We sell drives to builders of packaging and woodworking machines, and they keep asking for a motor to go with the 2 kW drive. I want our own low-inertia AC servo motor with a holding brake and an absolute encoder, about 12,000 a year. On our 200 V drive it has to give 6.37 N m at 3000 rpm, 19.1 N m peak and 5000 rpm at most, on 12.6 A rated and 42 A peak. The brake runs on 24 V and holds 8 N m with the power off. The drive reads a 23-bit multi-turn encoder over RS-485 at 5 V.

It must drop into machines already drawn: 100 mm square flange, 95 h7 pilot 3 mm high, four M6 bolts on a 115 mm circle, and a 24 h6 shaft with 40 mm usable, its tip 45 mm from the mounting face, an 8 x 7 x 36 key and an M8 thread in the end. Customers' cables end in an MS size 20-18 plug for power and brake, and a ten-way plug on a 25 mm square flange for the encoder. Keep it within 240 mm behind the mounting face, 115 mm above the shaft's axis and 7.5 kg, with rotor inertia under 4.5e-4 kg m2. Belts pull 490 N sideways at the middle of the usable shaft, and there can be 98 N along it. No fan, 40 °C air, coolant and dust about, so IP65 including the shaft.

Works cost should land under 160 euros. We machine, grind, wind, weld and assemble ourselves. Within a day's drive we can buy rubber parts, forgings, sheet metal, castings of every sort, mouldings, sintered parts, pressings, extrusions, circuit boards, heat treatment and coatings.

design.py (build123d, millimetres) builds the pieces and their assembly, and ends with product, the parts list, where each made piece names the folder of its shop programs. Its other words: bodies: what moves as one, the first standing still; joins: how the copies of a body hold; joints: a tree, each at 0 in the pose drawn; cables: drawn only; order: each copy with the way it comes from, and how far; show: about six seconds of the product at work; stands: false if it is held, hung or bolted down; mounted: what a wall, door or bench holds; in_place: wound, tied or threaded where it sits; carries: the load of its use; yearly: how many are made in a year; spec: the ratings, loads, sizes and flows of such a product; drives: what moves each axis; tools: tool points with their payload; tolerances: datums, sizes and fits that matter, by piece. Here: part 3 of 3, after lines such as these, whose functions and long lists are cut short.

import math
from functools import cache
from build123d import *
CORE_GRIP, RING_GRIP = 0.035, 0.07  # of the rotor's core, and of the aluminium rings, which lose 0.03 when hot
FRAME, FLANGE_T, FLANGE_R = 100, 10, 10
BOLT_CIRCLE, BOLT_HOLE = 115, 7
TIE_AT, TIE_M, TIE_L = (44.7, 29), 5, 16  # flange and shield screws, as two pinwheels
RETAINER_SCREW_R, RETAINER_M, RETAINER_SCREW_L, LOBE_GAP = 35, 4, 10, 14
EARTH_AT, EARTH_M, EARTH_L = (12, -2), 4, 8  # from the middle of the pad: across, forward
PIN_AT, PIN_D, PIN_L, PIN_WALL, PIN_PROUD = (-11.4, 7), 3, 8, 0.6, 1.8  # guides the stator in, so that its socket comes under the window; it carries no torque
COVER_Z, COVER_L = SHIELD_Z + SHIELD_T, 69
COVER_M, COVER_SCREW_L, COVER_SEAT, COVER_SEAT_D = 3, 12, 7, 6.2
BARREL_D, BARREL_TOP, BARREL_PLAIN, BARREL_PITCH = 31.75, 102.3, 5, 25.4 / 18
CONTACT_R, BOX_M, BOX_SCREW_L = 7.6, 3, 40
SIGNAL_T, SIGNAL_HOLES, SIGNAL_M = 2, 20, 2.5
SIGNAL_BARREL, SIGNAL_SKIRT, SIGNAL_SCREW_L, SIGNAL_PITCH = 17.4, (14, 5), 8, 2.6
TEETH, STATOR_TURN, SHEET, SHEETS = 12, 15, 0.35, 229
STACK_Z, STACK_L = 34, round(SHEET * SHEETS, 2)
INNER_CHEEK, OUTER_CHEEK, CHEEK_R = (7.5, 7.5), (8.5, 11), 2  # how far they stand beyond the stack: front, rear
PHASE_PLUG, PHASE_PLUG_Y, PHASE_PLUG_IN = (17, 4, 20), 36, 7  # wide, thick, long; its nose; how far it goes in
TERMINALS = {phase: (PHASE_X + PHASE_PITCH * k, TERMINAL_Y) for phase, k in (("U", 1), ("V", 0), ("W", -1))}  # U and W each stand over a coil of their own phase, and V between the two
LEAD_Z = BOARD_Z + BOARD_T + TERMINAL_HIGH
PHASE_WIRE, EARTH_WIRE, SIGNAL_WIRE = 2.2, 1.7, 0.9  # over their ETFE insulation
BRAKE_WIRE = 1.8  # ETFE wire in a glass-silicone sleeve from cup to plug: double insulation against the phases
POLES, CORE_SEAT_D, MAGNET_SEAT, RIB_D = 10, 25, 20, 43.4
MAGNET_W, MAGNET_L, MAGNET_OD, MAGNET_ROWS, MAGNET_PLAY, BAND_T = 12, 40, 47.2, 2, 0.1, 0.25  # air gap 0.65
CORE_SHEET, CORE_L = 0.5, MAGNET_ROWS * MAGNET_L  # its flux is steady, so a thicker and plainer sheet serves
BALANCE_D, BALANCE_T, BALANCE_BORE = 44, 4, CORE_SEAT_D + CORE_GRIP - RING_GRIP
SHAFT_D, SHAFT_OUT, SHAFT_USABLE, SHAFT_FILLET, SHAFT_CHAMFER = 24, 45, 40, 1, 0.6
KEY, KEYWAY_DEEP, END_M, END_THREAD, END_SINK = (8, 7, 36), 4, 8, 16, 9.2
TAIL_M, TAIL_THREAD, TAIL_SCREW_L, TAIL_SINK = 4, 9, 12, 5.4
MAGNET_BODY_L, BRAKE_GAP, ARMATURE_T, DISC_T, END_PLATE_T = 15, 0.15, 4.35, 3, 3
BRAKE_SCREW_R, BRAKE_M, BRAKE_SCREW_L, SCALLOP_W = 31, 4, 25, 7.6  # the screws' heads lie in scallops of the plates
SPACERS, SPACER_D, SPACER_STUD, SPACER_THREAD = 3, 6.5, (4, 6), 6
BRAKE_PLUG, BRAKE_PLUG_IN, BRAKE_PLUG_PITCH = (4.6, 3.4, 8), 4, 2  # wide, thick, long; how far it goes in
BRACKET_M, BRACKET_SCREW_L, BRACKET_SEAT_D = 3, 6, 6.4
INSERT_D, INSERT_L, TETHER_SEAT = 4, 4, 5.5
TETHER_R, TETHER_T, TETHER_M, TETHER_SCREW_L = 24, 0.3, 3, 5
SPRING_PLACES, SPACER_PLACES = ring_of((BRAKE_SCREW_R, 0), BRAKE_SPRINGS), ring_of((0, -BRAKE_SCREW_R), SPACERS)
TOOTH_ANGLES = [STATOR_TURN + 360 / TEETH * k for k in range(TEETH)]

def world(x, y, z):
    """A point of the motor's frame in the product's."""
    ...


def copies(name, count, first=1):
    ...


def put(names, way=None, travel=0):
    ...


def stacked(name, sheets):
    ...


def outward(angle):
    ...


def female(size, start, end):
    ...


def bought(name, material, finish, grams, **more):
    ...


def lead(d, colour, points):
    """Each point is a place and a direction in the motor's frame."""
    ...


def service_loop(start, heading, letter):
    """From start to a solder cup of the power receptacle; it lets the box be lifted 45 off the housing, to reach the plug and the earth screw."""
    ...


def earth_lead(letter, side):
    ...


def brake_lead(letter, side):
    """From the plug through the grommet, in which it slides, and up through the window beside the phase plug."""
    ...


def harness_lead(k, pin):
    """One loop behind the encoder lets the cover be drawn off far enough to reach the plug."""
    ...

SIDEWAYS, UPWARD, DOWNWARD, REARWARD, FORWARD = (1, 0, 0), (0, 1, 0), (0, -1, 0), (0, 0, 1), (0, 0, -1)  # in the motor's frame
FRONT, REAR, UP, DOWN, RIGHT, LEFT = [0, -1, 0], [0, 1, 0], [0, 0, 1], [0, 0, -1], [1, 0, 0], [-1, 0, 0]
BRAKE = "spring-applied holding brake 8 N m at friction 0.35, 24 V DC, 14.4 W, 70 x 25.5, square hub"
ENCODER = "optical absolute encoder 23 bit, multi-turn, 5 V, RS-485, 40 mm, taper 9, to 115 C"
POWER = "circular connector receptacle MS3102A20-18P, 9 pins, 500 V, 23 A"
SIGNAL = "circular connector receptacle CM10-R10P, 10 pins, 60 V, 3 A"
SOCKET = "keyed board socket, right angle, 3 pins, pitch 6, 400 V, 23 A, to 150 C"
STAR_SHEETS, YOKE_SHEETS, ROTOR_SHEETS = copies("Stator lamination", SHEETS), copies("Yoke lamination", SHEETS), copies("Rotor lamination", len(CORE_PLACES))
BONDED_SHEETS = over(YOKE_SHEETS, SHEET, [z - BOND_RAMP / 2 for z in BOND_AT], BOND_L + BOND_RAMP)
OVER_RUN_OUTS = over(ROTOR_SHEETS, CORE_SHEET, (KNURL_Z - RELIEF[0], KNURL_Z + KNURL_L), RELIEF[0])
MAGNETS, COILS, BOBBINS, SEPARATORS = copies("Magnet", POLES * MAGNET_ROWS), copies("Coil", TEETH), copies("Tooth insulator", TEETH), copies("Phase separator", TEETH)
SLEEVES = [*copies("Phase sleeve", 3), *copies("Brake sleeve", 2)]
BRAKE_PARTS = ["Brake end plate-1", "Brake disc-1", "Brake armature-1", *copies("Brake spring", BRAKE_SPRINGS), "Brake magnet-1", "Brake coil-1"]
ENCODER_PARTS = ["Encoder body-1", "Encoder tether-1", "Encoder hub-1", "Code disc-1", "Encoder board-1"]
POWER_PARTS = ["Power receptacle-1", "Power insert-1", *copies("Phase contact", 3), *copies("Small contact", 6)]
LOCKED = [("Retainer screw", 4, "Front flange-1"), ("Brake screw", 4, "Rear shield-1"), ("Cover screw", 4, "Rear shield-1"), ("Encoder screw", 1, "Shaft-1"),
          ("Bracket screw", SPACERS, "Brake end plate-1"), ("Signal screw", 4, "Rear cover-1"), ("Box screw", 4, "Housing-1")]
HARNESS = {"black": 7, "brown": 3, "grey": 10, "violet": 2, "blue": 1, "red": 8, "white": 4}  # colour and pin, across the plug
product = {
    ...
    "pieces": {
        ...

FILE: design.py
        "Brake end plate": bought(BRAKE, "steel C45", "zinc steel", 77,
                                  threads=[female(BRACKET_M, (x, y, END_PLATE_T), (x, y, END_PLATE_T - SPACER_THREAD)) for x, y in SPACER_PLACES]),
        "Brake disc": bought(BRAKE, "steel with friction linings", "#5a4a3a plastic", 28),
        "Brake armature": bought(BRAKE, "mild steel S235", "grey steel", 98),
        "Brake spring": bought(BRAKE, "spring steel", "bright steel", 0.8),
        "Brake magnet": bought(BRAKE, "mild steel S235", "zinc steel", 256),
        "Brake coil": bought(BRAKE, "copper", "copper", 66),
        "Brake plug": bought("keyed crimp plug, 2 pins, pitch 2, 50 V, 2 A, to 125 C", "PA6-GF30", "white plastic", 0.2),
        "Encoder body": bought(ENCODER, "aluminium", "aluminium", 24),
        "Encoder tether": bought(ENCODER, "stainless spring steel 301", "stainless steel", 1.5),
        "Encoder hub": bought(ENCODER, "stainless steel 303", "stainless steel", 14),
        "Code disc": bought(ENCODER, "glass", "clear", 2),
        "Encoder board": bought(ENCODER, "FR4", "green plastic", 5),
        "Encoder cap": bought("push-in dust cap for a 9 mm hole, silicone", "silicone", "black rubber", 0.1),
        "Tether insert": {"bought": f"INSERT M{TETHER_M}x{INSERT_L}"},
        "Encoder plug": bought("keyed crimp plug, 7 pins, pitch 1.25, 50 V, 1 A, to 125 C", "PA6-GF30", "white plastic", 0.3),
        "Power receptacle": bought(POWER, "aluminium", "#6f6c55 metal", 24),
        "Power insert": bought(POWER, "bakelite", "#20303c plastic", 10),
        "Phase contact": bought(POWER, "brass", "gold", 1.4),
        "Small contact": bought(POWER, "brass", "gold", 0.7),
        "Signal receptacle": bought(SIGNAL, "zinc", "black paint", 12),
        "Dust cap": bought("push-on dust cap for CM10 receptacle", "LDPE", "black plastic", 1),
        "Phase terminal": bought(SOCKET, "copper, tinned", "tin", 0.5),
        "Phase socket": bought(SOCKET, "PPS-GF40", "black plastic", 1),
        "Phase plug": bought("keyed crimp plug, 3 contacts, pitch 6, 400 V, 23 A, to 150 C", "PPS-GF40", "black plastic", 3),
        "Phase sleeve": bought("heat-shrink sleeve 4.8 x 8, fluoropolymer, 600 V, to 175 C", "rubber FKM", "black rubber", 0.04),
        "Brake sleeve": bought("heat-shrink sleeve 3.2 x 8, fluoropolymer, 600 V, to 175 C", "rubber FKM", "black rubber", 0.03),
        "Earth lug": bought("bare earth ring terminal 2.5 mm2, M4", "copper, tinned", "tin", 1),
        "Nameplate": bought("self-adhesive polyester label 60 x 30", "PET", "silver plastic", 0.4),
        "Tie screw": {"bought": f"ISO4762 M{TIE_M}x{TIE_L}", "finish": "blackened steel"},
        "Cover screw": {"bought": f"ISO4762 M{COVER_M}x{COVER_SCREW_L}", "finish": "blackened steel"},
        "Box screw": {"bought": f"ISO4762 M{BOX_M}x{BOX_SCREW_L}", "finish": "blackened steel"},
        "Signal screw": {"bought": f"ISO7045 M{SIGNAL_M}x{SIGNAL_SCREW_L}", "finish": "blackened steel"},
        "Retainer screw": {"bought": f"ISO7380 M{RETAINER_M}x{RETAINER_SCREW_L}"},
        "Bracket screw": {"bought": f"ISO7380 M{BRACKET_M}x{BRACKET_SCREW_L}"},
        "Brake screw": {"bought": f"ISO4762 M{BRAKE_M}x{BRAKE_SCREW_L}"},
        "Encoder screw": {"bought": f"ISO4762 M{TAIL_M}x{TAIL_SCREW_L}"},
        "Tether screw": {"bought": f"ISO4762 M{TETHER_M}x{TETHER_SCREW_L}"},
        "Earth screw": {"bought": f"ISO4762 M{EARTH_M}x{EARTH_L}"},
        "Tie washer": bought("spring lock washer M5, DIN 127 B, 5.1 x 9.2 x 1.2", "spring steel", "blackened steel", 0.36),
        "Box washer": bought("spring lock washer M3, DIN 7980, square section, 3.1 x 5.6 x 1", "spring steel", "blackened steel", 0.1),
        "Earth washer": bought("spring lock washer M4, DIN 127 B, 4.1 x 7.6 x 0.9", "spring steel", "zinc steel", 0.2),
    },
    "bodies": {
        "frame": ["Front flange-1"],
        "rotor": ["Shaft-1", "Shaft key-1", *copies("Balance ring", 2), *ROTOR_SHEETS, *MAGNETS, "Magnet band-1", "Front bearing inner-1", "Bearing circlip-1", "Rear bearing inner-1",
                  "Hub key-1", "Brake hub-1", "Hub circlip-1", "Brake disc-1", "Encoder hub-1", "Code disc-1", "Encoder screw-1"],
    },
    "joins": [
        *[[sheet, "Housing-1", "press"] for sheet in YOKE_SHEETS if sheet not in BONDED_SHEETS],
        # class F thermal epoxy is spread on the cold yoke, fills the bands as the housing shrinks, and is cured at 130 C
        *[[sheet, "Housing-1", "glue"] for sheet in BONDED_SHEETS],
        *[[star, yoke, "press"] for star, yoke in zip(STAR_SHEETS, YOKE_SHEETS)],
        *[[sheet, "Shaft-1", "press"] for sheet in ROTOR_SHEETS if sheet not in OVER_RUN_OUTS],
        ["Stator pin-1", "Housing-1", "press"],
        # the strip comes with a bonding varnish; each stack is pressed to length and baked into one block
        *[[sheet, following, "glue"] for stack in (STAR_SHEETS, YOKE_SHEETS, ROTOR_SHEETS) for sheet, following in zip(stack, stack[1:])],
        # the impregnating varnish bonds the bobbins to the star, and coils and separators to them; a bond along many sheets is named on one
        *[[bobbin, STAR_SHEETS[SHEETS // 2], "glue"] for bobbin in BOBBINS],
        *[[piece, bobbin, "glue"] for piece, bobbin in zip(COILS + SEPARATORS, BOBBINS * 2)],
        *[[piece, "Connection board-1", "solder"] for piece in COILS + copies("Phase terminal", 3)],
        *[[magnet, ROTOR_SHEETS[int((k // POLES + 0.5) * MAGNET_L / CORE_SHEET)], "glue"] for k, magnet in enumerate(MAGNETS)],  # bonded along all the sheets under it, and named on the middle one
        *[["Magnet band-1", magnet, "glue"] for magnet in MAGNETS],
        *[[piece, "Shaft-1", "press"] for piece in ("Balance ring-1", "Balance ring-2", "Front bearing inner-1", "Rear bearing inner-1", "Shaft key-1", "Hub key-1")],
        ["Bearing circlip-1", "Shaft-1", "snap"], ["Hub circlip-1", "Shaft-1", "snap"],
        ["Shaft seal-1", "Front flange-1", "press"],
        ["Lead grommet-1", "Rear shield-1", "snap"],
        ["Encoder plug-1", "Encoder board-1", "press"], ["Brake plug-1", "Brake coil-1", "press"], ["Phase plug-1", "Phase socket-1", "press"],  # they latch in their sockets
        *[[sleeve, cup, "press"] for sleeve, cup in zip(SLEEVES, [*copies("Phase contact", 3), *copies("Small contact", 2, 5)])],  # shrunk on
        *[[insert, "Encoder bracket-1", "press"] for insert in copies("Tether insert", 2)],
        ["Encoder cap-1", "Encoder board-1", "press"],
        ["Dust cap-1", "Signal receptacle-1", "press"],
        ["Nameplate-1", "Housing-1", "glue"],
        # medium-strength threadlocker, on every screw that has no spring washer; it also seals the box's screws, whose holes reach the bore
        *[[screw, piece, "glue"] for name, count, piece in LOCKED for screw in copies(name, count)],
        *[[screw, insert, "glue"] for screw, insert in zip(copies("Tether screw", 2), copies("Tether insert", 2))],
    ],
    "joints": [{"name": "shaft", "type": "hinge", "on": "frame", "moves": "rotor", "at": world(0, 0, 0), "axis": FRONT}],
    "drives": [{"joint": "shaft", "by": [COILS[0], MAGNETS[0]], "rated": 6.37, "peak": 19.1, "speed": 5000 * 6, "brake": True}],
    "tools": [{"on": "Shaft-1", "at": world(0, 0, SHAFT_USABLE / 2 - SHAFT_OUT), "payload_kg": 50}],
    # Supply, all from the separate drive, which also holds the fuses, the brake relay and the safe torque off:
    #   phases U, V, W: 200 V, 12.6 A rated and 42 A peak; pins B, I, F; 2 mm2 to the plug on the connection board, and on to four coils each, in star
    #   earth: pins C and D; 1.25 mm2 from each to a screw of its own in the housing
    #   brake: 24 V, 0.6 A; pins G and H; 0.25 mm2, each lead sleeved from end to end, through the shield to the plug of the brake's coil
    #   encoder: 5 V, 0.15 A, the data pair, the 3.6 V battery pair and the screen; from the ten-way receptacle to the encoder's plug
    "cables": [
        *[lead(PHASE_WIRE, colour, service_loop((x, PHASE_PLUG_Y + PHASE_PLUG[2], LEAD_Z), UPWARD, letter)) for (x, _), letter, colour in zip(TERMINALS.values(), "BIF", ("red", "white", "blue"))],
        *[lead(EARTH_WIRE, "green", earth_lead(letter, side)) for letter, side in (("C", -1), ("D", 1))],
        *[lead(BRAKE_WIRE, "yellow", brake_lead(letter, side)) for letter, side in (("G", 1), ("H", -1))],
        *[lead(SIGNAL_WIRE, colour, harness_lead(k, pin)) for k, (colour, pin) in enumerate(HARNESS.items())],
    ],
    "order": [
        stacked("star", STAR_SHEETS), stacked("yoke", YOKE_SHEETS), stacked("rotor core", ROTOR_SHEETS),
        # each bobbin is wound by itself, on a spindle
        *[{"group": f"pole {k}", "steps": [put(bobbin), {"put": [coil], "in_place": "wound"}]} for k, (bobbin, coil) in enumerate(zip(BOBBINS, COILS), 1)],
        {"group": "board", "steps": [put("Connection board-1"), put(["Phase socket-1", *copies("Phase terminal", 3)], REAR, 6)]},
        {"group": "stator", "steps": [
            put("@star"), *[put(f"@pole {k}", outward(angle), 20) for k, angle in enumerate(TOOTH_ANGLES, 1)],
            *[put(strip, outward(angle + 180 / TEETH), 20) for strip, angle in zip(SEPARATORS, TOOTH_ANGLES)],
            put("@yoke", FRONT, STACK_L + OUTER_CHEEK[0] + 2), put("@board", REAR, 6)]},
        {"group": "rotor", "steps": [
            put("Shaft-1"), put("Balance ring-1", REAR, 160), put("@rotor core", REAR, 160), put("Balance ring-2", REAR, 80),
            *[put(magnet, outward(360 / POLES * k), 6) for k, magnet in enumerate(MAGNETS)],
            {"put": ["Magnet band-1"], "in_place": "wound"},
            put(["Front bearing inner-1", "Front bearing outer-1"], FRONT, 70), put("Bearing circlip-1", FRONT, 55),
            put(["Rear bearing inner-1", "Rear bearing outer-1"], REAR, 60),
            put("Front flange-1", FRONT, 70), put("Bearing retainer-1", REAR, 172), put(copies("Retainer screw", 4), REAR, 14), put("Flange O-ring-1", REAR, 182)]},
        # all three O-rings go on with silicone grease
        {"group": "shield", "steps": [put("Rear shield-1"), put("Shield O-ring-1", FRONT, 6), put("Cover O-ring-1", REAR, 6), put("Wave washer-1", FRONT, 20)]},
        {"group": "bracket", "steps": [put("Encoder bracket-1"), put(copies("Tether insert", 2), REAR, 6)]},
        {"group": "cover", "steps": [put("Rear cover-1"), put("Signal gasket-1", UP, 4), put("Signal receptacle-1", UP, 12), put(copies("Signal screw", 4), UP, 12), put("Dust cap-1", UP, 10)]},
        # the harness is soldered and sleeved on the bench; its two plugs and its lug pass through the box and both gaskets
        {"group": "harness", "steps": [put(POWER_PARTS), put(SLEEVES, DOWN, 8)]},
        put("Housing-1"), put("Stator pin-1", UP, PIN_L + 2), put("@stator", REAR, 118), put("@rotor", FRONT, 185),
        put(copies("Tie washer", 4), FRONT, 10), put(copies("Tie screw", 4), FRONT, 25),
        # with the box still loose, the brake's plug goes down the window and through the shield, which is then closed
        put("@shield", REAR, 60), put(copies("Tie washer", 4, 5), REAR, 10), put(copies("Tie screw", 4, 5), REAR, 20), put("Lead grommet-1", REAR, 6),
        put("Hub key-1", RIGHT, 8), put("Brake hub-1", REAR, 32), put("Hub circlip-1", REAR, 18),
        put(BRAKE_PARTS, REAR, 42), put(copies("Brake screw", 4), REAR, 40), {"put": ["Brake plug-1"], "path": [[0, -BRAKE_PLUG_IN - 1, 0], [0, 0, 20]]},
        put("@bracket", REAR, 18), put(copies("Bracket screw", SPACERS), REAR, 10),
        put(ENCODER_PARTS, REAR, 15), put("Encoder screw-1", REAR, 22), put(copies("Tether screw", 2), REAR, 25), put("Encoder cap-1", REAR, 6), put("Encoder plug-1", UP, 8),
        put("@cover", REAR, 62), put(copies("Cover screw", 4), REAR, 16),
        put("Phase plug-1", UP, 18), put("Earth lug-1", UP, 4), put("Earth washer-1", UP, 12), put("Earth screw-1", UP, 18),
        put("Box gasket-1", UP, 14), put("Connector box-1", UP, 14), put("Power gasket-1", UP, 4), put("@harness", UP, 16),
        put(copies("Box washer", 4), UP, 20), put(copies("Box screw", 4), UP, 45),
        put("Shaft seal-1", FRONT, 50), put("Shaft key-1", RIGHT, 8), put("Nameplate-1", LEFT, 4),
    ],
    "show": [{"move": {"shaft": 90}, "seconds": 0.8}, {"move": {"shaft": 180}, "seconds": 0.8}, {"move": {"shaft": -90}, "seconds": 1.2},
             {"move": {"shaft": 990}, "seconds": 2.2, "steady": True}, {"move": {"shaft": 1080}, "seconds": 1}],
    # the balance rings keep their grip on a hot rotor
    "tolerances": {"Balance ring": {"features": [{"at": [BALANCE_BORE / 2, 0, BALANCE_T / 2], "size": "H7"}]},
                   "Shaft": {"features": [{"at": [(CORE_SEAT_D + CORE_GRIP) / 2, 0, z], "size": "h5"} for z in (STACK_Z, STACK_Z + CORE_L)]}},
    "stands": False,
    "mounted": ["Front flange-1"],
    "carries": [{"on": ["Shaft-1"], "newtons": 490}],
    "spec": {
        "size": [FRAME, SHAFT_OUT + COVER_Z + COVER_L, FRAME / 2 + BARREL_TOP],
        "grams": 6700,
        "volts": 200, "watts": 2000, "ip": 65,
        "mates": [["Front flange-1", f"PCD {BOLT_CIRCLE}"], ["Shaft-1", f"M{END_M}"]],
        "loads": [{"on": "Shaft-1", "newtons": 490, "way": [0, 0, -1], "at": world(0, 0, SHAFT_USABLE / 2 - SHAFT_OUT)},
                  {"on": "Shaft-1", "newtons": 98, "way": REAR, "at": world(0, 0, -SHAFT_OUT)},
                  {"joint": "shaft", "newton_metres": 19.1}],
    },
}
